**Background**

A consumer brand wants an entry-level robot vacuum cleaner that also wipes hard floors, sold with its charging dock. It is for owners of flats who want daily dust, crumbs and hair removed without pushing a machine, and who don't want to set up a phone. The brand has it made under contract, 50,000 a year. The maker has the usual appliance trades: metal pressing and turning, plastics and rubber moulding, die casting, converting of sheet goods, coating, electronics and final assembly, with regular suppliers of motors, cells, springs and fasteners.

**Goals**

- Clean hard floors and short rugs, including along skirting boards.
- Suction of 2,000 Pa at full power.
- Run 2 hours on a hard floor at normal power, and recharge within 4 hours.
- Hold 0.4 litres (0.2 kg) of dust, emptied without turning the robot over.
- Travel at 0.2 m/s or more and cross 15 mm door sills.
- Find its dock and charge unaided.
- Start from keys on the robot.
- Let the owner change the battery, filter and wiping cloth.

**Constraints**

- Robot at most 360 mm across and 85 mm high, to pass between chair legs and under furniture; soft sweeping parts may reach further.
- Robot at most 2 kg.
- Dock at most 200 mm wide, 160 mm deep and 90 mm high, with its back flat against a wall.
- Notice furniture at a push below 5 N, and stop at stairs.
- Draw at most 28 W from its battery.
- Dry rooms up to 40 °C; 230 V outlets.
- Household safety to IEC 60335-2-2.

## Design

**What the floor asks for**

The hard cases are the sill, the chair legs and the 2 hours. At a budget of 1.59 kg the robot weighs 15.6 N. I expect about 5.6 N on each driven wheel and most of the rest on a front support. Rolling on a rug at a tenth of the weight takes 1.6 N, and the scraper, bristles and cloth drag on top of that.

**A round body that turns in little more than its own width**

A square front reaches corners better. With the wheels 12 mm behind the middle, though, the corners of a 320 mm wide front would swing on a radius of √(172² + 160²) = 235 mm, and it would jam between chair legs that it had entered. A 320 mm disc swings on 172 mm.

The disc alone leaves 66 mm of a corner untouched. Two side brushes, 80 mm ahead of centre and 92 mm out, turn on a 72 mm radius, reach 34 mm past the rim and cut that to about 33 mm.

**Brushes and a mouth, no roller**

A driven roller lifts more from rugs. One of 40 mm with its hood would take over half of the 75 mm between the front of the bin and its back. I give that room to dust. The brushes sweep inward to a central mouth of 84 × 13 mm with a soft scraper behind it. Rugs are cleaned less deeply.

**Stacking 75 mm**

The chassis floor runs 12 mm above the ground. The bin stands between the wheels from 15.4 to 70.3 mm, and the lid's skin is at 73 to 75 mm. The battery and main board lie ahead of the bin, the fan behind it.

A drawer at the back would displace the fan. A bin lifted out through the top closes both its air joints by moving straight down: the mouth below, and the fan's intake under a nose of the bin. The soft foam gaskets push up with about 5 N, and two pairs of magnets hold with about 9 N. Below the filter there are 0.41 litres.

**The wheel's gear case is its suspension**

Fixed wheels would hang in the air once the belly rides on a sill. A vertical slide needs guides beside the gearbox. Here the gear case is itself a trailing arm, pivoting on the motor's axis 51 mm ahead of the axle. It drops 23°, which is 51 × sin 23° = 20 mm at the wheel.

A spring presses with 6.7 N at 30 mm from the pivot, so 6.7 × 30/51 = 3.9 N at the wheel. That is less than the wheel's load, so on a flat floor the arm rests on its upper stop and the ride height stays fixed. A switch above each arm reports a lifted robot.

**Wheel drive**

- **Ratio:** 36/10 × (36/14)² × 44/14 = 75.
- **Speed:** 5,500 rpm gives 73 rpm, or 0.25 m/s on a 64 mm tyre.
- **Torque:** the motor's 1.2 mN m gives about 0.06 N m after losses. That is 1.9 N a wheel, 3.8 N together, against the 1.6 N of rolling. Whether the other 2.2 N covers the drag has to be measured.
- **Limit:** the driver caps each motor at 0.35 A, about 0.2 N m. On the last gear's 11 mm pitch radius that is 18 N, and over 3.4 mm of shared face some 27 MPa at the tooth root. Acetal yields at about 65 MPa, sees under a third of this peak in normal running and is quiet, so metal gears aren't needed.
- **Bearings:** the 4 mm steel axle runs in sintered bronze bushes.

**Getting onto a 15 mm sill**

The bumper's foot is 15.3 mm up. Behind it the chassis slopes from 15.6 to 12 mm and lifts the nose. A 9 mm radius caster roller can't climb 15 mm, so the fork's cheeks carry ramps tangent to the roller. Two skids, 5 mm above the floor, then lift the nozzle, whose lip is at 6 mm. On the skids the body is 10 mm up, and the arms still press the wheels down.

The wheel is the doubtful step. Its climbing torque is 5.6 N × 27 mm = 0.15 N m, within the limit. On a square edge, however, it needs a grip coefficient of 1.6, more than plain rubber gives, so the tyre has two rows of lugs to hook the edge.

**Side brush drive**

The same motor size and pinion drive each brush through 64/10 × 43/10 = 27.5 to 1. It runs at about 133 rpm, below the 200 that the motor's rated speed would give. The driver's limit of 0.08 N m is 1.1 N at the bristle tips. The last mesh has module 0.7, because the output gear runs in plain plastic bearings with play; even so its contact ratio falls to about 1.2. One screw releases a brush.

**Suction, heat and the battery**

A 56 mm impeller at 18,000 rpm has a tip speed of 53 m/s. Air density times speed squared is 3,300 Pa, of which a small closed impeller should make about 0.6, or 2,000 Pa. At the normal 10,000 rpm that falls to about 600 Pa.

The fan motor is bolted to the scroll's floor. I estimate 100 °C there at full power in a 40 °C room, too near ABS's softening point, so the scroll is PC-ABS, which softens some 15 to 20 °C higher; a prototype must confirm the temperature.

A single cell would carry 28 W at 7.6 A. Two 18650 cells in series halve that. Normal current is 0.28 A for the fan, 0.18 for the wheels, 0.16 for the brushes and 0.05 for logic: 0.67 A. Two hours take 1.34 of 1.5 Ah.

**Feeling walls, stairs and the dock**

The bumper covers the front half and slides 3.5 mm against two springs, 1.5 N at rest and 3 N pushed in. Ribs on its skirt cut light barriers after 1.7 mm. Infrared boards look out through three dark windows, and three cliff sensors look down near the front and side edges. When the robot backs up, its wheels would reach a stair before any of these, so a fourth looks down at the rear, 6 mm behind the cloth's rim. It is 131 mm behind the axles, which at 0.25 m/s leaves 0.5 s to stop.

The dock's tongue has a 42 mm notch for the caster, whose cheeks are 18 mm across, which leaves it 12 mm to each side. The brush hubs' arms, however, pass the tongue by only 4 mm and hang 0.4 mm below its top. The robot's charging plates reach 14 mm to each side of the contacts. The dock's socket is in its side, which leaves the back flat.

**Making 50,000 a year**

Nearly every shaped piece is injection moulded. Most housings are ABS with walls of 1.5 to 2 mm and about 1° of draft, and 3° where mould halves shut on each other. Gears and wheel hubs are acetal or nylon, windows PC, the tyre and scraper TPE. Axles, caster stem and dock contacts are cold headed, because they are small, round and needed in large numbers. Charging plates are stamped brass. Gaskets and pads are die cut.

Motors, battery pack, sensors, latch, bushes, magnets, filter paper and wall adapter are bought.

**Leads, assembly and service**

Leads run along the rim and beside the wheel housings to sockets round the main board's edge, with slack at the arms and a loop to the keys. The rear cliff sensor's lead passes under the fan and is laid before it.

The chassis takes the caster, nozzle, wheel modules, brush drives, fan and boards. The top comes complete with lid and keys, is plugged in, and is screwed on from below. The bumper is lowered on, and its skirt takes up the springs as it is fitted from underneath. The battery sits behind a door with two screws. The filter lifts out of the bin, and the cloth peels off a clip-on carrier.

**Check against the brief**

- Size: met; 321 mm across over the power switch, 75 mm high.
- Mass: met on the weight budget, 1.59 kg.
- Dust: met, 0.41 litres, lifted out from the top.
- Speed: met at 7.4 V, 0.25 m/s; near 6 V, on an almost empty pack, it drops to about 0.2, which is to be tested.
- Suction: to be tested; 2,000 Pa by estimate, at full power only, where the pack lasts about 40 minutes.
- Two hours: to be tested; only a tenth of the charge is spare, and a worn pack will miss it. If the brand wants 2 hours from that too, it takes larger cells and a stronger charger.
- Recharge: to be tested; 1.5 Ah at 0.51 A is 2.9 hours, about 3.5 with the taper.
- 28 W: met at nominal limits; all drives together then take 3.1 A, 26 W on a full pack. The limits' tolerance must stay within 7%, still to be worked out.
- 15 mm sill: to be tested. The bumper clears it by 0.3 mm and square edges rely on the lugs, which must be deeper if they slip.
- Skirting: to be tested. The bristles pass the robot's side by only 4 mm, so it must follow walls that closely.
- Hard floors and rugs: to be tested, with no roller to beat the rugs.
- Push below 5 N: met head-on, about 2.2 N plus friction; to be tested at the bumper's ends.
- Stairs: to be tested going forward, and in reverse at square edges; not met in reverse at slanting ones. The one rear sensor meets a square edge well before the wheels, but an edge at less than about 44° to the robot's path reaches the right wheel first. It needs a cliff sensor behind each wheel, which isn't in the model yet. Until then it must not back up far, and slanting edges must be tried in reverse.
- Docking: to be tested; to work more than 4 mm off line, the tongue must be narrower or lower beside the brushes.
- Dock size: met; 174 mm wide with its plug, 139 deep, 80 high over its lamp, and nothing stands out of its back.
- Keys, owner's changes and 230 V supply: met, with two touch keys, the battery door, loose filter and cloth, and a 230 V adapter.
- 40 °C and IEC 60335-2-2: to be tested.

design.py (build123d, millimetres) builds the pieces and their assembly, and ends with product, the parts list, where each made piece names the folder of its shop programs. Its other words: bodies: what moves as one, the first standing still; joins: how the copies of a body hold; joints: a tree, each at 0 in the pose drawn; stops: copies that meet at the end of a range; couples: gears, screws, belts and cables; rolls: how it runs on the floor; springs: their two ends; cables: drawn only; order: each copy with the way it comes from, and how far; show: about six seconds of the product at work; along: threaded on before the wire is fixed; beside: lies by the product; bends: pressed aside as the other moves; limbs: a latch, tab or flap that bends as part of its piece; yearly: how many are made in a year; spec: the ratings, loads, sizes and flows of such a product; drives: what moves each axis; tools: tool points with their payload. Part 1 of 4:

FILE: design.py
"""Robot vacuum cleaner with its charging dock. The robot drives toward -x; its left side is -y."""

import math

from build123d import *


SIDES = (-1, 1)  # left, right
WALL = 2.0
DRAFT, RIB_DRAFT, SHUT_OFF = 1.0, 0.6, 3.0  # the last where a mould's halves shut on each other
ROOT, CORNER = WALL / 2, 1.5 * WALL  # radii inside and outside, where walls meet
THIN_ROOT, THIN_CORNER = 0.8, 2.3  # the same for walls of about 1.5
SKIN_ROOT = WALL / 4  # behind a painted face, where more would show as a sink
PLAY = 0.3  # between mouldings that pass each other
BOSS, PILOT, CLEAR = 5.6, 2.0, 2.9  # for 2.6 mm thread-forming screws
SHORT_SCREW, LONG_SCREW = 8, 12
PIN, PIN_SEAT, PIN_BORE = 2.0, 2.03, 2.1  # ISO 2338 pins, trapped in their seats; the gears run on them
BARB = 0.55  # of the bought parts that clip in
HEAD_ROOM = 5.6  # counterbores, so that no screw head catches on a sill

# Body
BODY_R, TOP = 160, 75
DISC_R, SHOULDER, SHOULDER_RUN = 144, 72.8, 112
SKIRT_Z = 23
SEAM, SEAM_GAP, LID_R, LID_GAP = -56, 0.5, 118, 0.45
DISH_X, DISH_D, DISH_DEPTH = 115, 22, 1.4
VENT_FROM, VENT_TO, VENT_BARS, VENT_TOP = 129, 151, 11, 42
KEY_FRONT_R, KEY_BACK, KEY_HALF, KEY_BACK_HALF, KEY_RIM = 110.5, -84.5, 30, 20.5, 2.2
KEY_X, KEY_Y, KEY_FACE = -98, 10.5, 74.2

# Under the top skin
DECK, FRONT_DECK, LEDGE_R = 70.5, 66.5, 151
LID_SWING, HINGE_DEPTH, HINGE_PIN, HINGE_Y, LUG, CHANNEL_BACK, CHANNEL_HALF = 100, 3.6, 3, 90, 12, -48.3, 108.1
LID_PUSH = 0.6  # degrees: 1.8 mm at the latch, which trips at 1.2
HINGE_PIN_Y, HINGE_PIN_L, KEEPER_Y, PANEL_SLIDE = 92, 20, 109.4, 3
HINGE_X = SEAM - SEAM_GAP / 2 + HINGE_DEPTH * math.tan(math.radians(LID_SWING / 2 + 2))  # the open lid stays 4 degrees off the panel
HINGE_Z = TOP - HINGE_DEPTH
TAIL, TAIL_WELL, TROUGH_END = (4.2, -9.8), 60.4, -18.5  # the tip of a lug's tail, from the pin, with the lid open
LATCH_X, LATCH, LATCH_SEAT, DISH_PAD = 120, (6, 13), 68.2, 72.4
SCOOP, SCOOP_FLOOR, SCOOP_KNEE, SCOOP_RISE = (-52, -30, 26), 63.5, -38, 14  # a finger reaches under the bin's bail here
PILLAR_TOP = 56
PILLARS = [(x, s * y) for x, y in ((-120, 36), (66, 118), (143, 28)) for s in SIDES]
PANEL_SCREWS = [(x, s * y) for x, y in ((-128, 18), (-68, 104)) for s in SIDES]
KEY_BOARD_Z, KEY_BOARD, TOUCH_D = 65, (22, 78), 9
KEY_SCREWS = [(KEY_X, s * 35) for s in SIDES]
PCB = 1.6

# Bumper; angles count from the nose
BUMPER_TOP, BUMPER_FOOT, BUMPER_INNER_R, BUMPER_END, STRIP_Z = 71.5, 21.5, 148, -6.5, 15.3
WINDOW_Z, WINDOW_H, WINDOW_BEVEL = 49, 13.5, 1.5
FRONT_WINDOW, SIDE_WINDOW, SIDE_WINDOW_AT = 74, 52, 68.5
STATIONS = (0, -SIDE_WINDOW_AT, SIDE_WINDOW_AT)
# Its guides, springs and flags
BUMPER_TRAVEL, BUMPER_BOSS_R, BUMPER_BOSS_Z, BUMPER_BOSS_AT = 3.5, 152.2, 60, (-82.5, -33, 33, 82.5)
BUMPER_PILLAR, BUMPER_SWAY, BUMPER_PLAY, BUMPER_PADS_AT = 8.8, 1.5, 0.7, (-74, -50, -20, 0, 20, 50, 74)
PUSH_Y, PUSH_Z, PUSH_D, PUSH_FRONT, PUSH_BACK, PUSH_SEAT, PUSH_HALF, PUSH_FREE = 24, 24.5, 5, -150.5, -139, 1.3, 5, 15
PUSH_MOUTH, PUSH_RAMP = PUSH_FRONT + PUSH_SEAT + BUMPER_TRAVEL + PLAY, 9  # where the springs' sockets open; how high the skirt's lead-in is
FLAG_Y, FLAG_TIP, BARRIER_X, BARRIER_Z, BARRIER_HOLES = 56, -136, -120.5, 22, 3.5
BEAM_TRIP, BEAM_INSET = 1.7, 2.5  # the flag's way to the beam; the beam from the tips of the fork

# Chassis
FLOOR, FRONT_R, FRONT_WALL, SHELF_Z, SHELF_R = 12, 140, 40, STRIP_Z + WALL + BUMPER_PLAY, 156
FLOOR_TOP = FLOOR + WALL
RAMP_R, RAMP_Z, SKID_X, SKID_Y, SKID_Z, SKID = 129, 15.6, -28.5, 61, 5, 8  # they take it over a 15 mm sill, and over the dock's contacts
PORT_AT, PORT_R, PORT_HALF, PORT_Z, PORT_H, JACK_W, SWITCH_W, PORT_PITCH = 104, 156.2, 17, 30.7, 11, 9, 11, 15
STATION_R, STATION_Z, STATION_POSTS, CLIFF, CLIFF_SEAT, CLIFF_TOP = 131, 44, 14, (8, 17), 21.5, 27.5
CLIFFS = [*[(STATION_R, a) for a in STATIONS], (144, -175.1)]  # radius and angle; the last looks down behind the cloth, between a pillar and a post of the fan
SENSOR_BOARD, SENSOR_SHIFT, SENSOR_Y = (18, 38), 2.5, 7.6
THIN, HOOD, HOOD_H, HOOD_SLOT, HOOD_TUBE = 1.2, (-0.5, 18), 10, 8, 4.8  # the black walls between emitters and receivers
BATTERY_X, BATTERY_Y, BATTERY, BATTERY_BAY, BATTERY_ROOF = -60, -5, (37, 68, 19), (39.4, 80.4), 35
DOOR, DOOR_SEAT, BATTERY_PLUG = (43, 106), 16.2, (16, 7, 9)
BATTERY_LEAD, LEAD_HOLE = (-56, 34.5), (11, 7.6)  # the lead's half of the plug goes through it
DOOR_SCREWS = [(0, s * 47.5) for s in SIDES]
PLATE_X, PLATE_Y, PLATE, PLATE_T, PLATE_TAB = -98, 43, (18, 28), 0.38, 8  # wider than the caster's play in the dock's notch
MAIN_X, MAIN_Z, MAIN_BOARD = -70, 47, (80, 84)
MAIN_SCREWS = [(x, s * 30) for x in (-104, -46) for s in SIDES]
MOUTH_X, MOUTH, SCRAPER_X, SCRAPER_HALF = -8.5, (13, 84), 1, 47
NOZZLE_SCREWS = [(MOUTH_X, -77.5), (MOUTH_X, 77.5), (-29, 0)]
NOZZLE_Z, NOZZLE_T = 8.9, 1.6
CLOTH_X, CLOTH_R, CLOTH_T, CLOTH_SLOT, TAPE = 58, 136, 3, (9.4, 7), (16, 120, 1)
CLOTH_CLIPS, CLOTH_KEY, CLOTH_PEG = [(82, s * 80) for s in SIDES], (120, 30), (6, 1.5)
TAPES_X, CLOTH_BELT = (72, 104), 6.8  # the carrier is widest at that height

# Gearing: module 0.5, pinions shifted out and wheels shifted in by as much
MODULE, SHIFT, BACKLASH, PINION_ADDENDUM = 0.5, 0.4, 0.07, 0.75
PINION_TEETH, PINION_FROM, PINION_WIDTH = 10, 2.6, 4.5
CLUSTER_TEETH, AXLE_TEETH, BRUSH_TEETH = (36, 14), 44, 64
OUTPUT_MODULE, OUTPUT_TEETH, OUTPUT_ADDENDUM = 0.7, 43, 0.9  # the brush's last mesh; with its bearings' play taken up, the contact ratio is 1.2
MOTOR_D, MOTOR_L, MOTOR_BOSS, MOTOR_HOLES, MOTOR_SHAFT = 24.4, 30.8, 6.4, 17, 2.0  # 370-size can, two M3 holes

# Wheel module; its own z runs outward from the motor's face, its x along the arm
WHEEL_X, WHEEL_R, WHEEL_W, WHEEL_Y, RIM_R, LUGS, RIM_KEYS = 12, 32, 16, 115, 28, 30, 6
ARM_Y, ARM_R, ARM_DEPTH, ARM_WALL = 83.5, 14.5, 18.5, 1.8
ARM_DROP, WHEEL_REACH = 23, 3.5  # the wheel sinks 20 mm, and swings forward on its way
FIRST_GEAR_X, GEAR_PITCH = MODULE * (PINION_TEETH + CLUSTER_TEETH[0]) / 2, MODULE * sum(CLUSTER_TEETH) / 2
GEAR_Z, GEAR_STEP, GEAR_WIDTH, CLUSTER_WIDTH, END_PLAY = 3.0, 3.6, 3.0, 7.0, 0.15
CLUSTERS = [(FIRST_GEAR_X + k * GEAR_PITCH, GEAR_Z + k * GEAR_STEP) for k in range(3)]
ARM = CLUSTERS[-1][0] + MODULE * (CLUSTER_TEETH[1] + AXLE_TEETH) / 2
PIVOT_X = WHEEL_X - ARM
WHEEL_Z = WHEEL_Y - WHEEL_W / 2 - ARM_Y
ARM_SCREWS = [(x, s * 11.6) for x in (6, 42) for s in SIDES]
COLLAR_R, TRUNNION_R = 14, 4
AXLE_D, AXLE_SEAT, AXLE_END, AXLE_FROM, AXLE_TO, SEAT_FROM, SEAT_TO, HUB_FROM = 4, 5, 3.8, 6.5, 37, 11, 17.3, 27
BUSH_D, BUSH_L, BUSH_PRESS = 6, 4, 0.025  # 0.4 % of strain, which ABS bears for good; the gear keeps them on their shoulders
ARM_BAY, WHEEL_BAY = (-55.5, 33, 83.1, 107.1), (-22.5, 46.5, 104.5, 125.5)
ARM_ROOF, WHEEL_ROOF = 58, 68
HOUSING_EARS = [((41, 92), (34, 92)), ((12, 133.5), (12, 126.5)), ((-29.8, 115), (-29.8, 108.1))]
SPRING_AT, SPRING_Y, SPRING_D = 30, 94, 8  # 3.9 N at the wheel, which carries 5.6 N: the arm rests on its upper stop
DROP_SWITCH_X, DROP_SWITCH, DROP_SEAT = PIVOT_X + 18, (5.8, 16), ARM_ROOF + 0.6  # the arm sinks 5.75 mm under the front edge of its leaf
DROP_SWITCH_Z = DROP_SEAT - 10

# Caster
CASTER_X, CASTER_R, CASTER_ROOF, CASTER_TRAIL, ROLLER_R, ROLLER_W, ROLLER_PIN = -105, 17.5, 27, 5.5, 9, 13, 2.5
FORK_TOP, STEM_D, STEM_FOOT, STEM_BEARING, CLIP_D, CLIP_T = 26.2, 4, 21, 36, 3.2, 0.6

# Side brushes
BRUSH_X, BRUSH_Y, BRUSH_R, TUFTS, TUFT_SPREAD, BRUSH_POSE = -80, 92, 72, 4, 12, {-1: 1, 1: 7}
# Their hubs and drives; a drive's own x runs from the brush to the motor
TUFT_Z, TUFT_D, TUFT_FROM, TUFT_BEND, BRUSH_HUB_R, BRUSH_ARM, BRUSH_HEX = 8.5, 3, 7, 26, 11, 19, 5.5
BRUSH_CASE_Z, BRUSH_CASE_H, BRUSH_CASE_TURN, BRUSH_SHAFT_R, BRUSH_NECK_R, BRUSH_STUB_R = 19, 9, 112.5, 3.5, 5.3, 1.7
BRUSH_PITCH = MODULE * (PINION_TEETH + BRUSH_TEETH) / 2
BRUSH_EARS = [(29, s * 19.5) for s in SIDES]

# Fan
FAN_X, FAN_FLOOR, FAN_TOP, IMPELLER_R, IMPELLER_Z, VANES, VANE_H, EYE_R = 91, 32, 46, 28, 37, 7, 5.2, 12
VOLUTE_R, VOLUTE_STEP, OUTLET_X, OUTLET_Y = 30.5, 2.5, 16, -48
FAN_EARS = [((-8, 40), (-7, 33)), ((-8, -38), (-7, -31)), ((46, 4), (38.5, 4))]
FAN_MOTOR_D, FAN_MOTOR_L, FAN_PAD, FAN_PAD_D, FAN_HOLE, FAN_WASHER = 27.7, 16.5, 1.2, 10, 7, 0.8
FAN_POSTS = [(FAN_X + x, y) for (x, y), root in FAN_EARS]
DUCT_Y, DUCT_R, DUCT_GAP = OUTLET_Y + 3, 156.3, 0.4  # the fan floats on its pads, clear of the exhaust duct's walls

# Bin: 0.41 litres under its filter
BIN, BIN_CORNER, BIN_WALL, BIN_FLOOR, BIN_STEP, BIN_RIM, BIN_FLANGE = (-22, 53, 73), 8, 1.5, 15.4, 58.5, 67.5, 2.5
NOSE_R, NOSE_HALF, NOSE_FLOOR, CHIMNEY_TOP, WELL_TOP, FLAP_T = 19.5, 50, 50, 30, 56, 0.075
COVER_Z, COVER_T, CATCH_Z, FILTER_Z, FILTER_H, PLEATS = 68.5, 1.8, 60, 59.5, 5, 28
CATCH_X, CATCH_W, FILTER_KEY_Y = 37, 10.5, 25
MAGNET_D, MAGNET_H, MAGNET_SUNK = 8, 2, 0.1
MAGNETS = [(30, s * 50) for s in SIDES]  # they hold the bin down on its gaskets: about 9 N against 5
BIN_EDGE = BIN[2] + BIN_WALL + BIN_FLANGE
BAIL_X, BAIL_Z, BAIL_FRONT, BAIL_BAR, BAIL_T, BAIL_PIN, BAIL_HALF = 22, BIN_RIM - 0.7, -37, 10, 3.4, 3.4, BIN_EDGE + 4.2

# Dock; its own y runs from the window toward the wall
DOCK_AT, DOCK_TURN = (-134, 417), -5.5
DOCK_W, DOCK_D, DOCK_H, DOCK_CORNER, DOCK_FRONT, DOCK_BEVEL, DOCK_FOOT = 162, 43, 79, 13, 6, 5, 1
TONGUE, TONGUE_ROOT, TONGUE_TIP, TONGUE_KNEE, TONGUE_HEIGHTS = 96, 75, 69, 42, (13, 8, 6)
NOTCH_W, NOTCH_END, CONTACT_Y, CONTACT_D, CONTACT_TOP, CONTACT_PAD = 42, 20, -70, 8.6, 14.2, 9.3
LAMP = (41, 25)
# Inside the dock
DOCK_WALL, SOLE_T, CONTACT_TRAVEL, CONTACT_FLANGE, DOCK_PILLAR_TOP, DOCK_JACK_Y = 1.8, 1.5, 3.4, 0.8, 64, 26
CONTACT_RIM, CONTACT_HOLLOW, CONTACT_ROOF, CONTACT_STEM, CONTACT_END = 5.4, 3.2, 11.4, 2.4, 3.7
DOCK_PILLARS = [(s * 56, 24) for s in SIDES]
SOLE_SCREWS = [(s * 47, 14) for s in SIDES]
TONGUE_SCREWS, TONGUE_HEAD = [(s * PLATE_Y, CONTACT_Y + 11.5) for s in SIDES], 2.7  # 2 x 5; they hold the sole against the contacts' springs
BEAM_X, BEAM_SLIT, BAFFLE_FRONT, BAFFLE_H = 7.5, 1.6, -18, 7.2  # from the dock board's middle and top
DOCK_BOARD, DOCK_BOARD_Y, DOCK_BOARD_Z = (70, 26), 22, 44
DOCK_POSTS = [(s * 30, DOCK_BOARD_Y) for s in SIDES]
DOCK_FEET = [(s * x, y) for x, y in ((PLATE_Y, -84), (46, 31)) for s in SIDES]
DOCK_LEAD = (0, 30)
ADAPTER_AT = (5, 82)

# Keyed sockets: x, y on the board, pins, and whether the row runs along y
MAIN_SOCKETS = {
    "battery": (36, 5, 5, True), "switch": (36, 20.5, 4, True), "jack": (36, 31.5, 2, True), "fan": (36, -20, 4, True), "rear cliff": (36, -33, 3, True),
    "front sensors": (-36, 0, 6, True), "keys": (-36, -17, 6, True), "plates": (-36, 17, 2, True),
    **{f"{name} {what}": (x, s * y, pins, False) for s, name in zip(SIDES, ("left", "right"))
       for what, x, y, pins in (("wheel", 22, 38, 5), ("drop", 10, 38, 2), ("sensors", -3, 38, 6), ("brush", -16, 37.5, 2), ("bump", -26, 38, 3))}}
SENSOR_SOCKETS = {"main": (-6, 4, 6, True), "cliff": (-6, -6, 3, True)}
KEY_SOCKET = (7.5, 0, 6, True)
DOCK_SOCKETS = {"supply": (27, 9, 2, False), "contacts": (-27, 9, 2, False), "lamp": (17, 9, 2, False)}


# ---------------------------------------------------------------- sketches and features

def discs(r, spots=((0, 0),)):
    with BuildSketch() as sketch:
        with Locations(*spots):
            Circle(r)
    return sketch.sketch


def rect(x0, x1, y0, y1, r=0):
    with BuildSketch() as sketch:
        with Locations(((x0 + x1) / 2, (y0 + y1) / 2)):
            RectangleRounded(abs(x1 - x0), abs(y1 - y0), r) if r else Rectangle(abs(x1 - x0), abs(y1 - y0))
    return sketch.sketch


def patch(x, y, size, r=0, grow=0):
    """A rectangle about x, y."""
    return rect(x - size[0] / 2 - grow, x + size[0] / 2 + grow, y - size[1] / 2 - grow, y + size[1] / 2 + grow, r)


def poly(*points):
    area = sum(a[0] * b[1] - a[1] * b[0] for a, b in zip(points, points[1:] + points[:1]))
    with BuildSketch() as sketch:
        Polygon(*(points if area > 0 else points[::-1]), align=None)
    return sketch.sketch


def link(a, b, width):
    """A slot with its end centres at a and b."""
    with BuildSketch() as sketch:
        with Locations(((a[0] + b[0]) / 2, (a[1] + b[1]) / 2)):
            SlotCenterToCenter(math.dist(a, b), width, rotation=math.degrees(math.atan2(b[1] - a[1], b[0] - a[0])))
    return sketch.sketch


def hexagon(across_flats):
    with BuildSketch() as sketch:
        RegularPolygon(across_flats / 2, 6, major_radius=False)
    return sketch.sketch


def merged(sketches):
    first, *rest = sketches
    return first + rest if rest else first


def rounded(sketch, r, where=lambda corner: True):
    face = sketch.face()
    return Sketch([face.fillet_2d(r, [v for v in face.vertices() if where(v)])])


def grown(sketch, by):
    return Sketch([Face(sketch.face().outer_wire().offset_2d(by))]) if by else sketch


def polar(r, angle):
    return r * math.cos(math.radians(angle)), r * math.sin(math.radians(angle))


def on_rim(r, angle):
    """The point at that angle from the nose, counted toward the right side."""
    return polar(r, 180 - angle)


def facing(angle):
    """Turns +x to point outward at that angle from the nose."""
    return Rot(0, 0, 180 - angle)


def sector(r0, r1, a0, a1):
    return (discs(r1) - discs(r0)) & poly((0, 0), *[on_rim(2 * r1, a0 + (a1 - a0) * k / 4) for k in range(5)])


def placed(place, spots):
    return [tuple((place * Pos(*spot)).position)[:2] for spot in spots]


def drafted(sketch, z0, z1, draft=RIB_DRAFT):
    """The sketch extruded from z0 to z1, narrowing on the way by the draft."""
    solids = [Solid.extrude(Pos(0, 0, z0) * face, (0, 0, z1 - z0)) for face in sketch.faces()]
    neutral = Plane((0, 0, z0), z_dir=(0, 0, z1 - z0))
    return [s.draft([f for f in s.faces() if abs(f.normal_at().Z) < 1e-6], neutral, draft) if draft else s for s in solids]


def pad(sketch, z0, z1, draft=RIB_DRAFT):
    add(drafted(sketch, z0, z1, draft))


def pocket(sketch, z0, z1, draft=RIB_DRAFT):
    add(drafted(sketch, z0, z1, draft), mode=Mode.SUBTRACT)


def level(shape, z):
    """The shape's edges that lie flat at that height."""
    return [e for e in shape.edges() if all(abs(e.position_at(t).Z - z) < 1e-4 for t in (0, 0.3, 0.6))]


def eased(solids, z, r):
    """The solids with their edges at that height rounded."""
    return [s.fillet(r, level(s, z)) for s in solids]


def rooted(solids, z, r):
    """The solids with a fillet round their roots, where they stand on or hang from a face at z."""
    def root(solid):
        box = solid.bounding_box()
        plate = drafted(patch(box.center().X, box.center().Y, tuple(box.size), 0, 3 * r), z, z + math.copysign(1, z - box.center().Z), 0)[0]
        both, rim = (solid + plate).solid(), [e.center() for e in level(plate, z)]
        return (both.fillet(r, [e for e in level(both, z) if e.center() not in rim]) - plate).solid()
    return [root(s) for s in solids] if r else solids


def turned(*profile):
    """The (r, z) profile, or a sketch of it, revolved about z."""
    with BuildPart() as part:
        revolve(Plane.XZ * (profile[0] if len(profile) == 1 else poly(*profile)), Axis.Z)
    return part.part


def across(section, y0, y1):
    """An (x, z) section extruded from y0 to y1."""
    with BuildPart() as part:
        extrude(Plane.XZ.offset(-y0) * section, y1 - y0, dir=(0, 1, 0))
    return part.part


def rod(d, a, b):
    way = Vector(b) - Vector(a)
    return Solid.make_cylinder(d / 2, way.length, Plane(a, z_dir=way))


def bores(d, spots, mouth, bottom, lead=0.3, draft=0.0):
    """Holes with a lead-in chamfer; a drafted one has its size under the chamfer."""
    way, end = math.copysign(1, bottom - mouth), d / 2 - lean(abs(bottom - mouth) - lead, draft)
    tool = turned((0, mouth), (d / 2 + lead, mouth), (d / 2, mouth + way * lead), (end, bottom), (0, bottom))
    add([Pos(*spot) * tool for spot in spots], mode=Mode.SUBTRACT)


def seats(d, spots, mouth, bottom, land=3):
    """Holes that grip on a parallel land at their bottom, and open with draft from there."""
    step = bottom - math.copysign(land, bottom - mouth)
    bores(d + 2 * lean(abs(step - mouth) - 0.3, RIB_DRAFT), spots, mouth, step, draft=RIB_DRAFT)
    pocket(discs(d / 2, spots), step, bottom, 0)


def pilots(spots, mouth, bottom):
    bores(PILOT + 0.1, spots, mouth, bottom, draft=RIB_DRAFT)


def bosses(spots, root, tip, depth, cored_from=None, r=0):
    """Screw bosses, with a radius r at the root; tall ones are cored out from behind."""
    way = math.copysign(1, tip - root)
    add(rooted(drafted(discs(BOSS / 2, spots), tip, root, -RIB_DRAFT), root, r))
    pilots(spots, tip, tip - way * depth)
    if cored_from is not None:
        pocket(discs(1.8, spots), cored_from, tip - way * (depth + 1.5))


def pillars(spots, under, root, top, r=0):
    """Hollow pillars, in which a screw sits deep."""
    add(rooted(drafted(discs(BUMPER_PILLAR / 2, spots), root, top), root, r))
    pocket(discs(3.15, spots), under, top - WALL)
    pocket(discs(CLEAR / 2, spots), top, top - WALL, 0)


def lean(height, draft=DRAFT):
    return height * math.tan(math.radians(draft))


def spur(teeth, shift, addendum=1.0, phase=0.0, module=MODULE):
    """Involute teeth, 20 degrees; one points along +x, or a gap with phase 0.5."""
    pitch, pressure = module * teeth / 2, math.radians(20)
    base, tip, root = pitch * math.cos(pressure), pitch + module * (addendum + shift), pitch - module * (1.25 - shift)
    thick = module * (math.pi / 2 + 2 * shift * math.tan(pressure)) - BACKLASH
    involute = lambda a: math.tan(a) - a
    half = lambda r: math.degrees(thick / (2 * pitch) + involute(pressure) - involute(math.acos(min(base / r, 1))))
    flank, edges = (root, (root + tip) / 2, tip), []
    for k in range(teeth):
        a = 360 * (k + phase) / teeth
        edges += [Edge.make_three_point_arc(*[polar(r, a - half(r)) for r in flank]),
                  Edge.make_line(polar(tip, a - half(tip)), polar(tip, a + half(tip))),
                  Edge.make_three_point_arc(*[polar(r, a + half(r)) for r in flank[::-1]]),
                  Edge.make_line(polar(root, a + half(root)), polar(root, a + 360 / teeth - half(root)))]
    return Face(Wire(edges))


def pear(r0, r1, x0, x1):
    """Two circles on the x axis with the tangents between them."""
    a = math.degrees(math.acos((r0 - r1) / (x1 - x0)))
    (p, q), (u, v) = polar(r0, a), polar(r1, a)
    return Sketch([Face(Wire([Edge.make_three_point_arc((x0 + p, q), (x0 - r0, 0), (x0 + p, -q)), Edge.make_line((x0 + p, -q), (x1 + u, -v)),
                              Edge.make_three_point_arc((x1 + u, -v), (x1 + r1, 0), (x1 + u, v)), Edge.make_line((x1 + u, v), (x0 + p, q))]))])


# ---------------------------------------------------------------- shell, lid, keys

def bin_outline(grow=0.0):
    """The bin's rim: the filter room, and the nose that reaches over the fan."""
    room = rect(BIN[0] - BIN_WALL, BIN[1] + BIN_WALL, -BIN[2] - BIN_WALL, BIN[2] + BIN_WALL, BIN_CORNER + BIN_WALL)
    return grown(rounded(room + bin_nose(), 6, lambda v: abs(v.X - BIN[1] - BIN_WALL) < 0.01 and abs(v.Y) < NOSE_HALF + 1), grow)


def bin_nose(inset=0.0):
    return pear(NOSE_HALF - 10 - inset, NOSE_R - inset, BIN[1] - 1, FAN_X)


def bail_outline(grow=0.0, end=BAIL_X):
    """The outside of the folded bail, as far back as end."""
    return rounded(rect(BAIL_FRONT - grow, end, -BAIL_HALF - grow, BAIL_HALF + grow), 16 + grow, lambda v: v.X < 0)


def dish():
    ball = (DISH_D ** 2 / 4 + DISH_DEPTH ** 2) / (2 * DISH_DEPTH)
    return Pos(DISH_X, 0, TOP - DISH_DEPTH + ball) * Rot(90, 0, 0) * Solid.make_sphere(ball)


def lid_outline(grow=0.0):
    """A disc, with the dish standing out of its rear edge."""
    return discs(LID_R + grow) + discs(DISH_D / 2 + grow, [(DISH_X, 0)])


def hinge_troughs(x0, x1, grow=0.0):
    return merged([rect(x0 - grow, x1 + grow, s * (HINGE_Y - 0.6 - grow), s * (HINGE_Y + LUG + 0.35 + grow)) for s in SIDES])


def finger_scoop(inset=0.0):
    """Its floor rises under the bail, so that the leads have room to bend over the main board's sockets."""
    floor, knee, run = SCOOP_FLOOR - inset, SCOOP_KNEE + lean(inset, SCOOP_RISE / 2), 20
    section = poly((-100, floor), (knee, floor), (knee + run, floor + lean(run, SCOOP_RISE)), (knee + run, TOP), (-100, TOP))
    with BuildPart() as scoop:
        pad(rect(SCOOP[0] - inset, SCOOP[1] + inset, -SCOOP[2] - inset, SCOOP[2] + inset, 5 + inset), DECK, floor - 1, 3)
        add(across(rounded(section, 10 + inset, lambda v: v.Y < floor + 1 and v.X > SCOOP[0]), -100, 100), mode=Mode.INTERSECT)
        rims = [e for face in scoop.faces() if face.normal_at().Z < -0.9 for e in face.edges()]
        fillet([e for e in rims if rims.count(e) == 1], ROOT + inset)
    return scoop.part


def scoop_floor():
    """What hangs under the deck and covers the main board. Its root fillet stops at the groove ahead of the bail's bed."""
    under = FRONT_DECK - WALL
    belly = finger_scoop(WALL).split(Plane.XY.offset(under), Keep.BOTTOM).solid()
    groove = drafted(rect(CHANNEL_BACK + WALL - 0.5, BAIL_FRONT - WALL - 0.7, -100, 100), under, under - 1.5, -DRAFT)[0]
    return rooted([belly], under, ROOT)[0] - (groove - belly) - finger_scoop()


def shell_body(inset=0.0):
    """The top shell as one solid; with an inset, the room inside it."""
    foot, top, low = SKIRT_Z - inset, TOP - inset, SHOULDER - inset
    with BuildPart() as rear:
        pad(discs(BODY_R - inset) & rect(inset, 200, -200, 200), foot, top, DRAFT)
        add(across(poly((0, low), (SHOULDER_RUN, top), (SHOULDER_RUN, top + 1), (0, top + 1)), -200, 200), mode=Mode.SUBTRACT)
        rim = [e for e in rear.edges() if e.center().Z > low - 1 and (e.geom_type != GeomType.LINE or e.center().X < inset + 2)]
        ends = [e for e in rear.edges() if foot + 1 < e.center().Z < low - 1]
        fillet(rim + ends, SKIN_ROOT) if inset else fillet(rim, 0.7)
    with BuildPart() as body:
        add(rear.part)
        r, under, edge = DISC_R - inset, foot if inset else FRONT_DECK - WALL, 0.4
        add(turned((0, under), (r + lean(top - under), under), (r, top - edge), (r - edge, top), (0, top)))
        plan = rounded(lid_outline(LID_GAP + inset), WALL, lambda v: abs(v.Y) > 1) if inset else lid_outline(LID_GAP)
        recess = eased(drafted(plan, top, DECK - inset, DRAFT), DECK - inset, ROOT + inset)
        add(rooted(recess, top, ROOT if inset else 0), mode=Mode.SUBTRACT)
        pocket(rect(-200, SEAM + 0.2 + inset, -200, 200) + rect(-200, CHANNEL_BACK + inset, -CHANNEL_HALF - inset, CHANNEL_HALF + inset), TOP, FRONT_DECK - inset, DRAFT)
        # The bed of the bin's bail with its finger scoop, troughs for the lid's ribs, and the seat of its latch
        pocket(bail_outline(1.2 + inset, BAIL_X - 2 + inset), DECK, FRONT_DECK - inset, DRAFT)
        add(finger_scoop(inset), mode=Mode.SUBTRACT)
        pocket(hinge_troughs(HINGE_X, TROUGH_END, inset), DECK, FRONT_DECK - inset)
        pocket(discs(DISH_D / 2 + inset, [(DISH_X, 0)]) & rect(DISH_X + 0.5 - inset, 200, -200, 200), DECK + ROOT, LATCH_SEAT - inset, DRAFT)
    return body.part


def skirt_notches(reach=5):
    """Where the exhaust grilles and the socket panel of the chassis stand in the skirt."""
    vents = [sector(BODY_R - 4, BODY_R + reach, s * (VENT_FROM - 0.15), s * (VENT_TO + 0.15)) for s in SIDES]
    port = facing(PORT_AT) * rect(PORT_R - 2, BODY_R + reach, -PORT_HALF - PLAY, PORT_HALF + PLAY)
    return drafted(merged([*vents, port]), SKIRT_Z, VENT_TOP, SHUT_OFF)


def shell_throat():
    """Under the front deck the shell is open as far out as the deck's rim."""
    return drafted(rect(-10, 5, -DISC_R - PLAY, DISC_R + PLAY), FRONT_DECK - WALL, SKIRT_Z - 1, -SHUT_OFF)


def hinge_slots():
    """The lid's pins slide into them from the front; the front panel's keepers then close them."""
    r, mouth, deep = HINGE_PIN / 2 + 0.1, SEAM - 1, 9
    foot, flare = HINGE_Z - deep, lean(deep, SHUT_OFF)
    section = discs(r, [(HINGE_X, HINGE_Z)]) + poly((mouth, HINGE_Z + r), (mouth - lean(deep + r, SHUT_OFF), foot), (HINGE_X + r + flare, foot), (HINGE_X + r, HINGE_Z), (HINGE_X, HINGE_Z + r))
    plans = merged([rect(-100, 0, s * (CHANNEL_HALF - 1.4 - flare), s * (HINGE_PIN_Y + HINGE_PIN_L + 0.5 + flare)) for s in SIDES])
    return [across(section, -200, 200) & band for band in drafted(plans, foot, TOP, SHUT_OFF)]


def bin_opening():
    catches, eyes = patch(CATCH_X, 0, (18.2, 2 * BIN_EDGE + 5.6)), rect(BAIL_X - 6.2, BAIL_X + 7, -BAIL_HALF - 1.8, BAIL_HALF + 1.8)
    return drafted(bin_outline(BIN_FLANGE + 1.1) + catches + eyes, DECK + 1, FRONT_DECK - WALL - 1, SHUT_OFF)


def bumper_bosses():
    return [on_rim(BUMPER_BOSS_R, a) for a in BUMPER_BOSS_AT]


def bumper_ways(width):
    """What the bumper's bosses or pillars sweep as it is pushed in. The front pair has room to sway, so that one side can give alone."""
    front = lambda x, y: link((x - 12, y), (x + BUMPER_TRAVEL - BUMPER_SWAY, y), width + 2 * BUMPER_SWAY)
    rear = lambda x, y: patch(x + BUMPER_TRAVEL / 2, y, (width + BUMPER_TRAVEL, width + 2 * BUMPER_PLAY), width / 2)
    return merged([front(x, y) if x < -100 else rear(x, y) for x, y in bumper_bosses()])


def make_top_shell():
    under = FRONT_DECK - WALL
    with BuildPart() as shell:
        add(shell_body())
        add(shell_body(WALL), mode=Mode.SUBTRACT)
        add(scoop_floor())
        add(skirt_notches() + shell_throat(), mode=Mode.SUBTRACT)
        # Ledge for the bumper, deck openings, hinge bearings, the wells that stop the lid's tails, and bosses
        stop = HINGE_X + TAIL[0] + lean(FRONT_DECK - HINGE_Z - TAIL[1], RIB_DRAFT)
        pad(hinge_troughs(HINGE_X - 10, stop, WALL - 0.2), under, TAIL_WELL - WALL)
        pocket(hinge_troughs(HINGE_X - 10, stop), FRONT_DECK, TAIL_WELL)
        pad((sector(DISC_R - 1, LEDGE_R, -90, 90) & rect(-200, BUMPER_END, -200, 200)) - bumper_ways(BOSS + 2), under, FRONT_DECK, 0)
        fillet([e for e in level(shell.part, FRONT_DECK) if e.geom_type == GeomType.CIRCLE and abs(e.radius - DISC_R) < PLAY], ROOT)
        add(rooted(drafted(sector(DISC_R - 4.6, DISC_R - 3, -64, 64), under, under - 5), under, THIN_ROOT))
        add(bin_opening(), mode=Mode.SUBTRACT)
        pocket(patch(KEY_X - 1, 0, (KEY_BOARD[0] + 2, KEY_BOARD[1]), 3, 2.5), FRONT_DECK, under, 0)
        for s in SIDES:
            pad(rect(HINGE_X - 0.3, CHANNEL_BACK + 0.5, s * (HINGE_Y + LUG + 0.45), s * (CHANNEL_HALF - 2.6)), HINGE_Z - HINGE_PIN / 2 - 0.1, FRONT_DECK, -RIB_DRAFT)
        add(hinge_slots(), mode=Mode.SUBTRACT)
        pocket(patch(LATCH_X, 0, LATCH, 0, 0.12), LATCH_SEAT, LATCH_SEAT - WALL)
        bosses(PILLARS[:2], under, PILLAR_TOP, 8.5, r=SKIN_ROOT)
        bosses(PILLARS[2:], TOP - WALL, PILLAR_TOP, TOP - WALL - PILLAR_TOP, r=SKIN_ROOT)
        pocket(discs(CLEAR / 2, PANEL_SCREWS), FRONT_DECK, under, 0)
    return shell.part


def key_outline(grow=0.0):
    """A shield: its front follows the body's rim, its sides close in toward the lid."""
    tip = (-math.sqrt(KEY_FRONT_R ** 2 - KEY_HALF ** 2), KEY_HALF)
    shield = Face(Wire([Edge.make_three_point_arc(tip, (-KEY_FRONT_R, 0), (tip[0], -KEY_HALF)), Edge.make_line((tip[0], -KEY_HALF), (KEY_BACK, -KEY_BACK_HALF)),
                        Edge.make_line((KEY_BACK, -KEY_BACK_HALF), (KEY_BACK, KEY_BACK_HALF)), Edge.make_line((KEY_BACK, KEY_BACK_HALF), tip)]))
    return grown(rounded(rounded(shield, 3.8, lambda v: v.X < KEY_X), 7, lambda v: v.X > KEY_X), grow)


def hinge_keepers():
    """Two ribs of the front panel, which reach under the shell's skin as far as the lid's pins."""
    edge, under = SEAM - SEAM_GAP / 2, TOP - WALL
    section = poly((-100, under), (edge - 0.4, under), (edge - 0.1, under - PLAY), (0, under - PLAY), (0, 0), (-100, 0))
    blades = lambda end: drafted(merged([rect(-76, end, s * KEEPER_Y - 0.8, s * KEEPER_Y + 0.8) for s in SIDES]), under, FRONT_DECK + PLAY)
    return [across(section, -200, 200) & blade for blade in blades(HINGE_X - HINGE_PIN / 2 - 0.1)] + rooted(blades(edge - WALL), under, SKIN_ROOT)


def panel_room():
    return drafted(discs(DISC_R - WALL + PLAY), FRONT_DECK, TOP - WALL, SHUT_OFF)


def make_front_panel():
    edge, under = SEAM - SEAM_GAP / 2, TOP - WALL
    with BuildPart() as panel:
        add(turned((0, FRONT_DECK), (DISC_R + lean(TOP - FRONT_DECK), FRONT_DECK), (DISC_R, TOP - 0.4), (DISC_R - 0.4, TOP), (0, TOP)))
        add(eased(panel_room(), under, SKIN_ROOT), mode=Mode.SUBTRACT)
        pocket(rect(edge, 200, -200, 200), TOP, FRONT_DECK)
        pocket(key_outline(0.1), TOP, under, 0)
        # Relief for the lid's front edge, ribs and bosses
        add(across(poly((edge - 1.1, under), (edge + 0.1, under), (edge + 0.1, under + 1.2)), -CHANNEL_HALF, CHANNEL_HALF), mode=Mode.SUBTRACT)
        add(rooted(drafted(rect(-76.6, -75.4, -116, 116), under, FRONT_DECK + 0.1), under, SKIN_ROOT))
        pad(rect(-118.6, -117.4, -74, 74), under, under - 3, 0)
        add(hinge_keepers())
        bosses(PANEL_SCREWS, under, FRONT_DECK, 6.9)
        bosses(KEY_SCREWS, under, KEY_BOARD_Z + PCB, 7)
    return panel.part


def make_key_bezel():
    under, seat = TOP - WALL, KEY_FACE - 1.6
    with BuildPart() as bezel:
        pad(key_outline(), under, TOP, 0)
        pad(key_outline(1.5), under, seat - 1.2, 0)
        pocket(key_outline(-KEY_RIM), TOP, seat, 0)
        pocket(key_outline(-KEY_RIM + 0.9), TOP, KEY_FACE + 0.1, 50)
        pocket(key_outline(-KEY_RIM - 1.3), seat, seat - 1.2, 0)
    return bezel.part


def make_key_plate():
    with BuildPart() as plate:
        pad(key_outline(-KEY_RIM - 0.1), KEY_FACE - 1.6, KEY_FACE, 0)
        chamfer(plate.edges().group_by(Axis.Z)[-1], 0.2)
    return plate.part


def lid_lug():
    """Section of a hinge lug about its pin. Its tail lies under the front panel, and stops the open lid in a well of the shell."""
    edge, under = SEAM + SEAM_GAP / 2 - HINGE_X, TOP - WALL - HINGE_Z
    tip = tuple(Vector(*TAIL).rotate(Axis.Z, -LID_SWING))[:2]
    return Pos(HINGE_X, HINGE_Z) * poly((edge, under), (3.1, under), (3, -3.8), (-0.7, -3.8), tip, (tip[0] - 0.06, under - 0.5), (edge - 1.5, under - 0.45))


def make_lid():
    under, low = TOP - WALL, FRONT_DECK + 0.5
    rib = poly((HINGE_X + 2, under), (10, under), (10, DECK + 0.9), (TROUGH_END - 1, DECK + 0.7), (HINGE_X + 12, low), (HINGE_X + 2, low))
    with BuildPart() as hinge_ribs:
        pad(merged([patch(0, s * (HINGE_Y + 0.85 + k * (LUG - 1.7) / 3), (200, 1.5)) for s in SIDES for k in range(4)]), under, low)
        add(across(rib, -200, 200), mode=Mode.INTERSECT)
    with BuildPart() as lugs:
        pad(merged([rect(-100, 0, s * HINGE_Y, s * (HINGE_Y + LUG)) for s in SIDES]), under, low)
        add(across(lid_lug(), -200, 200), mode=Mode.INTERSECT)
    with BuildPart() as lid:
        pad(lid_outline() & rect(SEAM + SEAM_GAP / 2, 200, -200, 200), under, TOP, 0)
        fillet(lid.edges().group_by(Axis.Z)[-1].filter_by(GeomType.LINE), 0.8)
        bevel = turned((LID_R - 0.7, under), (LID_R + 1, under), (LID_R + 1, TOP - 0.8), (LID_R, TOP - 0.8))  # its corners clear the shell as it opens
        add(bevel & drafted(rect(-200, -30, -200, 200), under, TOP, 0)[0], mode=Mode.SUBTRACT)
        # Ribs, which land on the deck when the dish is pressed to work the latch, and hinge lugs
        pad(discs(DISH_D / 2 - 2, [(DISH_X, 0)]), under, DISH_PAD, 0)
        pad((discs(LID_R - 3) - discs(LID_R - 4.2)) & rect(10, 200, -200, 200), under, DECK, 0)
        pad(merged([rect(x - 0.6, x + 0.6, -200, 200) for x in (10, 60)]) & discs(LID_R - 3.6), under, DECK, 0)
        add(across(poly((HINGE_X, DECK), (HINGE_X + 200, DECK + lean(200, LID_PUSH)), (HINGE_X + 200, DECK - 1), (HINGE_X, DECK - 1)), -200, 200), mode=Mode.SUBTRACT)
        add(dish(), mode=Mode.SUBTRACT)
        add([hinge_ribs.part, lugs.part])
        add(lid_pin_holes(), mode=Mode.SUBTRACT)
    return lid.part


def lid_pin_holes(reach=LUG + 1):
    """Blind; the pins are pressed in from outside, to the bottom, before the lid is fitted."""
    return [rod(HINGE_PIN - 0.03, (HINGE_X, s * HINGE_PIN_Y, HINGE_Z), (HINGE_X, s * (HINGE_Y + reach), HINGE_Z)) for s in SIDES]


# ---------------------------------------------------------------- bumper

def bumper_cone(r):
    """A solid that leans as the bumper's wall does, with radius r at its foot."""
    return drafted(discs(r), BUMPER_FOOT, BUMPER_TOP, DRAFT)[0]


def window_cutter(length):
    """A bevelled slot through the bumper's wall, about +x."""
    face = BODY_R - lean(WINDOW_Z - BUMPER_FOOT)
    slope, r0, r1 = WINDOW_BEVEL / WALL, face - WALL - 1, face + 1
    h0, h1 = (WINDOW_H / 2 + (r - face) * slope for r in (r0, r1))
    half = math.degrees((length - WINDOW_H) / 2 / face)
    with BuildPart() as cutter:
        revolve(Rot(0, 0, -half) * (Plane.XZ * poly((r0, -h0), (r1, -h1), (r1, h1), (r0, h0))), Axis.Z, 2 * half)
        for s in SIDES:
            revolve(Rot(0, 0, s * half) * (Plane.XZ * poly((r0, 0), (r1, 0), (r1, -s * h1), (r0, -s * h0))), Axis((0, 0, 0), (*polar(1, s * half), 0)), 180)
    return Pos(0, 0, WINDOW_Z) * cutter.part


def end_bevel(side):
    """Breaks the inner edge of the bumper's end, up to the line on which its mould parts."""
    high = BUMPER_TOP - WALL - BUMPER_FOOT
    x, y = BUMPER_END + lean(high + WALL, RIB_DRAFT), BODY_R - 0.2
    plan = poly((x + 0.4, side * (y + 1)), (x - 1.2, side * (y - 3)), (x + 0.4, side * (y - 3)))
    return Solid.extrude(Pos(0, 0, BUMPER_FOOT) * plan.face(), (-lean(high, RIB_DRAFT), -side * lean(high, SHUT_OFF), high))


def make_bumper():
    roof, slant = BUMPER_TOP - WALL, lean(BUMPER_TOP - BUMPER_FOOT)
    section = poly((BODY_R, BUMPER_FOOT), (BODY_R - slant, BUMPER_TOP), (BUMPER_INNER_R, BUMPER_TOP), (BUMPER_INNER_R, roof),
                   (BODY_R - WALL - lean(roof - BUMPER_FOOT), roof), (BODY_R - WALL, BUMPER_FOOT))
    with BuildPart() as bumper:
        add(turned(rounded(rounded(section, SKIN_ROOT, lambda v: abs(v.Y - roof) < 0.01 and v.X > BUMPER_BOSS_R), 0.8, lambda v: v.Y > roof + 1)))
        pocket(rect(BUMPER_END, 200, -200, 200), BUMPER_TOP, BUMPER_FOOT)
        add([end_bevel(s) for s in SIDES], mode=Mode.SUBTRACT)
        add([facing(a) * window_cutter(SIDE_WINDOW if a else FRONT_WINDOW) for a in STATIONS], mode=Mode.SUBTRACT)
        # Bosses, and the pads that slide on the shell's ledge
        bosses(bumper_bosses(), roof, BUMPER_BOSS_Z, 9)
        pad(merged([facing(a) * rect(BUMPER_INNER_R + 0.5, BODY_R - WALL, -0.6, 0.6) for a in BUMPER_PADS_AT]), roof, FRONT_DECK + 0.1, 0)
    return bumper.part


def window_pane(length):
    """Lies against the inside of the bumper's wall, about +x."""
    with BuildPart() as pane:
        add(bumper_cone(BODY_R - WALL))
        add(bumper_cone(BODY_R - WALL - 1.4), mode=Mode.SUBTRACT)
        extrude(Plane.YZ.offset(DISC_R) * patch(0, WINDOW_Z, (length + 2, WINDOW_H + 3), 3), 20, mode=Mode.INTERSECT)
    return pane.part


def make_front_window():
    return window_pane(FRONT_WINDOW)


def make_side_window():
    return window_pane(SIDE_WINDOW)


def push_ramps():
    """The skirt's spring seats. As the skirt is fitted from below, their ramps take up the springs' free ends and press them in."""
    foot, knee, tip, rim = STRIP_Z + WALL, PUSH_Z + 3, PUSH_BACK - PUSH_FREE - 0.6, PUSH_FRONT + PUSH_SEAT
    plans = lambda inset: merged([rect(-200, rim, s * PUSH_Y - PUSH_HALF + inset, s * PUSH_Y + PUSH_HALF - inset) for s in SIDES]) & discs(BODY_R - WALL - 0.15 - inset)
    section = poly((-200, foot), (0, foot), (0, knee), (PUSH_FRONT, knee), (tip, knee + PUSH_RAMP), (-200, knee + PUSH_RAMP))
    hollow = poly((-200, STRIP_Z), (PUSH_FRONT - 1.2, STRIP_Z), (PUSH_FRONT - 1.4, knee - 0.5), (PUSH_FRONT - 3, knee + 3), (-200, knee + 3))
    return ([across(section, -200, 200) & block for block in drafted(plans(0), foot, knee + PUSH_RAMP)],
            [across(hollow, -200, 200) & core for core in drafted(plans(1.5), STRIP_Z, knee + 3)])


def make_bumper_skirt():
    flange, outer, inner = STRIP_Z + WALL, BODY_R - 0.2, BODY_R - WALL - 0.3
    with BuildPart() as skirt:
        add(turned((outer, BUMPER_FOOT), (outer - 0.4, STRIP_Z + 0.8), (outer - 1.2, STRIP_Z), (DISC_R, STRIP_Z), (DISC_R, flange), (inner - 0.3, flange), (inner, BUMPER_FOOT)))
        pocket(rect(BUMPER_END, 200, -200, 200), STRIP_Z, BUMPER_FOOT, SHUT_OFF)
        # Pillars, locating tabs, spring seats and the flags of the light barriers
        pillars(bumper_bosses(), STRIP_Z, flange, BUMPER_BOSS_Z)
        pad(merged([sector(SHELF_R + 0.4, inner + 0.15, a - 4, a + 4) for a in (-70, -48, 0, 48, 70)]), flange, BUMPER_FOOT + 2.5)
        ramps, hollows = push_ramps()
        add(ramps)
        add(hollows, mode=Mode.SUBTRACT)
        for s in SIDES:
            seat = Pos(s * PUSH_Y, PUSH_Z) * Rot(0, 0, 90) * pear(PUSH_D / 2 + 0.2, PUSH_D / 2 + 2.2, 0, 7)
            extrude(Plane.YZ.offset(PUSH_FRONT) * seat, 3, dir=(1, 0, 0), mode=Mode.SUBTRACT)
            pad(rect(FLAG_TIP - 7, FLAG_TIP, s * FLAG_Y - 0.8, s * FLAG_Y + 0.8), flange, BARRIER_Z + 7)
    return skirt.part

# ---------------------------------------------------------------- dock

def dock_face(inset=0.0, foot=DOCK_FOOT):
    """The dock seen from the front, as (x, z); its sides lean in toward the top."""
    half, top = DOCK_W / 2 - inset, DOCK_H - inset
    wide, narrow = half - lean(foot - DOCK_FOOT), half - lean(top - DOCK_FOOT)
    return rounded(poly((-wide, foot), (wide, foot), (narrow, top), (-narrow, top)), DOCK_CORNER - inset, lambda v: v.Y > DOCK_H / 2)


def dock_body(inset=0.0):
    back = DOCK_D - inset
    with BuildPart() as body:
        add(across(dock_face(inset), DOCK_FRONT - 2 * inset, back))
        pocket(rect(-100, 100, back - lean(DOCK_H - DOCK_FOOT), back + 10), DOCK_H, DOCK_FOOT, DRAFT)
        pocket(rect(-100, 100, -10, DOCK_FRONT - 2 * inset + lean(DOCK_H - DOCK_FOOT, RIB_DRAFT)), DOCK_H, DOCK_FOOT)
        fillet([e for e in body.faces().sort_by(Axis.Y)[-1].edges() if e.center().Z > DOCK_FOOT + 1], ROOT if inset else 1.5)
    return body.part


def dock_jack_notch():
    """In the right side, so that the back stands flat against the wall."""
    return drafted(patch(DOCK_W / 2 - 1, DOCK_JACK_Y, (7, JACK_W + 2.8)), DOCK_FOOT, TONGUE_HEIGHTS[0] + PORT_H + 0.2, SHUT_OFF)


def make_dock_housing():
    roof = DOCK_H - WALL
    with BuildPart() as housing:
        add(dock_body())
        add(dock_body(WALL), mode=Mode.SUBTRACT)
        add(dock_jack_notch(), mode=Mode.SUBTRACT)
        bosses(DOCK_PILLARS, roof + 0.5, DOCK_PILLAR_TOP, roof - DOCK_PILLAR_TOP)
        pad(discs(4, [LAMP]), roof, DOCK_H - 6.5)
        bores(5.05, [LAMP], DOCK_H - 6.5, DOCK_H)
    return housing.part


def window_room():
    return drafted(dock_face(WALL, -10), -DOCK_FRONT - 2, -DOCK_FRONT, 0) + eased(drafted(dock_face(WALL, -10), -DOCK_FRONT, -WALL, 43), -WALL, ROOT)


def make_dock_window():
    """Lies on its back: z runs from the housing toward the face, y upward."""
    slant, floor = lean(DOCK_H - DOCK_FOOT, RIB_DRAFT), TONGUE_HEIGHTS[0] + 0.1
    with BuildPart() as window:
        pad(dock_face(), -DOCK_FRONT - 2, 0, 0)
        chamfer([e for e in window.edges().group_by(Axis.Z)[-1] if e.center().Y > DOCK_FOOT + 1], DOCK_BEVEL)
        add(window_room(), mode=Mode.SUBTRACT)
        pocket(rect(-TONGUE_ROOT - 0.5, TONGUE_ROOT + 0.5, -5, floor), -DOCK_FRONT - 2, 0, 0)
        seat = poly((-DOCK_FRONT, DOCK_FOOT), (-DOCK_FRONT - slant, DOCK_H), (-20, DOCK_H), (-20, DOCK_FOOT))
        extrude(Plane((100, 0, 0), x_dir=(0, 0, 1), z_dir=(-1, 0, 0)) * seat, 200, mode=Mode.SUBTRACT)
    return window.part


def tongue_outline(inset=0.0):
    root, tip, half, back = TONGUE_ROOT, TONGUE_TIP, NOTCH_W / 2, DOCK_D - WALL - 0.5
    plan = poly((-root, back), (-root, -3), (-tip, -TONGUE_KNEE), (-tip, -TONGUE), (tip, -TONGUE), (tip, -TONGUE_KNEE), (root, -3), (root, back))
    plan -= link((0, -NOTCH_END - half), (0, -2 * TONGUE), NOTCH_W)
    plan = rounded(plan, 9, lambda v: v.Y < 1 - TONGUE)
    return grown(rounded(rounded(plan, 4, lambda v: v.Y > back - 1), 30, lambda v: abs(v.X) > tip - 1 and -TONGUE_KNEE - 1 < v.Y < 0), -inset)


def tongue_body(inset=0.0):
    root, knee, tip = (h - inset for h in TONGUE_HEIGHTS)
    slope = poly((DOCK_D, root), (0, root), (-TONGUE_KNEE, knee), (-TONGUE - 1, tip), (-TONGUE - 1, 20), (DOCK_D, 20))
    with BuildPart() as body:
        pad(tongue_outline(inset), DOCK_FOOT, root + 1, 2)
        extrude(Plane.YZ * rounded(slope, 80, lambda v: -TONGUE < v.X < 1), 100, both=True, mode=Mode.SUBTRACT)
        rims = [e for face in body.faces() if face.normal_at().Z > 0.9 for e in face.edges()]
        fillet([e for e in rims if rims.count(e) == 1], ROOT if inset else 0.8)
        for s in SIDES:
            pad(link((s * PLATE_Y, CONTACT_Y), (s * PLATE_Y, 0), 19 - 2 * inset) & rect(-100, 100, -TONGUE, CONTACT_Y + 20 - inset), tip - 1, CONTACT_PAD - inset, 15)
    return body.part


def make_dock_base():
    deck = TONGUE_HEIGHTS[0]
    contacts = [(s * PLATE_Y, CONTACT_Y) for s in SIDES]
    with BuildPart() as base:
        add(tongue_body())
        add(tongue_body(DOCK_WALL), mode=Mode.SUBTRACT)
        pocket(discs(CONTACT_D / 2 + 0.4, contacts), CONTACT_PAD, CONTACT_PAD - DOCK_WALL, 0)
        # Pillars, posts, stops for the sole and the way for the leads
        pillars(DOCK_PILLARS, deck - DOCK_WALL, deck, DOCK_PILLAR_TOP, ROOT)
        bosses(DOCK_POSTS, deck, DOCK_BOARD_Z, 8, deck - DOCK_WALL, ROOT)
        pad(discs(BOSS / 2, SOLE_SCREWS), deck, deck + 1.5, 0)
        bosses(SOLE_SCREWS, deck - DOCK_WALL, DOCK_FOOT + 4.5, 7.5, r=ROOT)
        pad(discs(1.2, [(s * x, -88) for s in SIDES for x in (30, 60)]), TONGUE_HEIGHTS[2] - 1, DOCK_FOOT + SOLE_T, 0)
        pocket(discs(4, [DOCK_LEAD]), deck, deck - DOCK_WALL, 0)
        pad(discs(2.2, TONGUE_SCREWS), TONGUE_HEAD + 1, CONTACT_PAD - DOCK_WALL, -RIB_DRAFT)
        bores(1.6, TONGUE_SCREWS, TONGUE_HEAD + 1, TONGUE_HEAD + 5.5, 0.2)
        sill = lambda inset: rect(TONGUE_ROOT - 1.5 + inset, DOCK_W / 2 + 0.2 - inset, DOCK_JACK_Y - JACK_W / 2 - 1 + inset, DOCK_JACK_Y + JACK_W / 2 + 1 - inset)
        pad(sill(0), DOCK_FOOT, deck, SHUT_OFF)  # it leans as the housing's notch does
        pocket(sill(DOCK_WALL), DOCK_FOOT, deck - DOCK_WALL, SHUT_OFF)
    return base.part


def make_dock_sole():
    top, seat = DOCK_FOOT + SOLE_T, DOCK_FOOT + 4.5
    with BuildPart() as sole:
        pad(tongue_outline(DOCK_WALL + 0.25), DOCK_FOOT, top, 0)
        pad(discs(4.7, SOLE_SCREWS), top, seat, DRAFT)
        pocket(discs(3.2, SOLE_SCREWS), DOCK_FOOT, seat - SOLE_T, DRAFT)
        pocket(discs(CLEAR / 2, SOLE_SCREWS), seat, DOCK_FOOT, 0)
        pocket(discs(3.5, DOCK_PILLARS), top, DOCK_FOOT, 0)
        contacts = [(s * PLATE_Y, CONTACT_Y) for s in SIDES]
        pad(discs(CONTACT_RIM, contacts) - discs(3.5, contacts), top, CONTACT_PAD - DOCK_WALL - CONTACT_FLANGE - CONTACT_TRAVEL, 0)
        sleeve = CONTACT_ROOF - CONTACT_TRAVEL - 0.2  # it guides the contact's stem, inside the spring
        pad(discs(2.3, contacts), top, sleeve)
        bores(CONTACT_STEM + 0.2, contacts, sleeve, DOCK_FOOT, 0.2)
        pad(discs(3.4, TONGUE_SCREWS), top, TONGUE_HEAD + 1, 0)
        pocket(discs(2.2, TONGUE_SCREWS), DOCK_FOOT, TONGUE_HEAD, 0)
        pocket(discs(1.1, TONGUE_SCREWS), DOCK_FOOT, TONGUE_HEAD + 1, 0)
    return sole.part


def contact_profile():
    """Half section of the dock's contact: a hollow dome with a flange, and a stem that keeps it from cocking."""
    r, foot = CONTACT_D / 2, CONTACT_PAD - DOCK_WALL - CONTACT_FLANGE
    cap = discs(r, [(0, CONTACT_TOP - r)]) & rect(0, r, CONTACT_TOP - r, CONTACT_TOP)
    dome = cap + rect(0, r, foot, CONTACT_TOP - r) + rect(0, CONTACT_RIM, foot, foot + CONTACT_FLANGE) - rect(0, CONTACT_HOLLOW, foot, CONTACT_ROOF)
    return dome + rect(0, CONTACT_STEM / 2, CONTACT_END, CONTACT_ROOF)


def make_dock_contact():
    with BuildPart() as contact:
        revolve(Plane.XZ * contact_profile(), Axis.Z)
    return contact.part


def make_beam_baffle():
    """Stands on the dock board. The middle emitter shines through its slit; its front plate cuts each side beam off on a line straight ahead."""
    roof, back, half, holes = BAFFLE_H - THIN, DOCK_BOARD[1] / 2, 2.4, BOARD_HOLES["dock"]
    walls = rect(-half - THIN, half + THIN, BAFFLE_FRONT, back) + rect(-BEAM_X, BEAM_X, BAFFLE_FRONT, BAFFLE_FRONT + THIN)
    with BuildPart() as baffle:
        pad(rect(-BEAM_X, BEAM_X, BAFFLE_FRONT, back) + link(*holes, 6) + discs(4.2, holes), roof, BAFFLE_H, 0)
        pad(walls - rect(-half, half, BAFFLE_FRONT + THIN, back) - patch(0, BAFFLE_FRONT, (BEAM_SLIT, 5)) + discs(4.2, holes), roof, 0)
        fillet([e for e in level(baffle.part, roof) if abs(e.center().X) < half + THIN + 0.01 and e.length > back], THIN / 2)
        pocket(discs(HEAD_ROOM / 2, holes), BAFFLE_H, THIN)
        pocket(discs(CLEAR / 2, holes), THIN, 0, 0)
    return baffle.part


# ---------------------------------------------------------------- chassis

def brush_drive(side):
    return Location((BRUSH_X, side * BRUSH_Y, BRUSH_CASE_Z), (0, 0, -side * BRUSH_CASE_TURN))


def bays(side, grow=0.0, reach=0.0):
    """Plans of the arm's bay and the wheel's bay; under the axle, the wheel's bay reaches further forward."""
    return [rect(x0 - grow, x1 + grow, side * (y0 - grow), side * (y1 + grow), 2 + grow) for x0, x1, y0, y1 in (ARM_BAY, (WHEEL_BAY[0] - reach, *WHEEL_BAY[1:]))]


def arm_rest(side):
    """The floor under the arm's pivot. The dropped arm lies on its sloping edge."""
    drop, land = math.radians(ARM_DROP), FLOOR + 0.6
    edge = lambda z: (PIVOT_X + (WHEEL_R - ARM_R / math.cos(drop) - z) / math.tan(drop), z)
    section = poly((ARM_BAY[0] - 0.5, FLOOR), (edge(land)[0], FLOOR), edge(land), edge(FLOOR_TOP + WALL), (ARM_BAY[0] - 0.5, FLOOR_TOP + WALL))
    return across(section, side * (ARM_BAY[2] - 0.5), side * (ARM_BAY[3] + 0.5)) - eased(drafted(bays(side)[0], WHEEL_R, FLOOR_TOP), FLOOR_TOP, ROOT)


def bay_walls(side):
    """The outside of both bays, rounded where they meet."""
    meet = lambda v: abs(v.X - ARM_BAY[1] - WALL) + abs(side * v.Y - WHEEL_BAY[2] + WALL) < 0.1 or abs(v.X - WHEEL_BAY[0] + WHEEL_REACH + WALL) + abs(side * v.Y - ARM_BAY[3] - WALL) < 0.1
    return rooted(drafted(rounded(merged(bays(side, WALL, WHEEL_REACH)), 1.5, meet), WHEEL_R, FLOOR_TOP, -RIB_DRAFT), FLOOR_TOP, ROOT)


def duct_sides():
    """The exhaust duct's two walls, each from beside the scroll's mouth to beside the left grille."""
    return [((FAN_X + OUTLET_X - 3, DUCT_Y), on_rim(DUCT_R, 1.5 - VENT_FROM)), ((FAN_X + VOLUTE_R + 3 * VOLUTE_STEP + 3, DUCT_Y), on_rim(DUCT_R, -1.5 - VENT_TO))]


def duct_walls():
    left, right = duct_sides()
    inside = turned((0, FLOOR + 1), (150, FLOOR + 1), (158, 17.7), (158, TOP), (0, TOP))
    sides = drafted(link(*left, THIN) + link(*right, THIN), FAN_TOP - DUCT_GAP, FLOOR_TOP, -RIB_DRAFT)
    sill = drafted(rect(left[0][0], right[0][0], DUCT_Y - 1 - THIN, DUCT_Y - 1), FAN_FLOOR - DUCT_GAP, FLOOR_TOP, -RIB_DRAFT)
    return [wall & inside for wall in rooted(sides + sill, FLOOR_TOP, THIN_ROOT)]
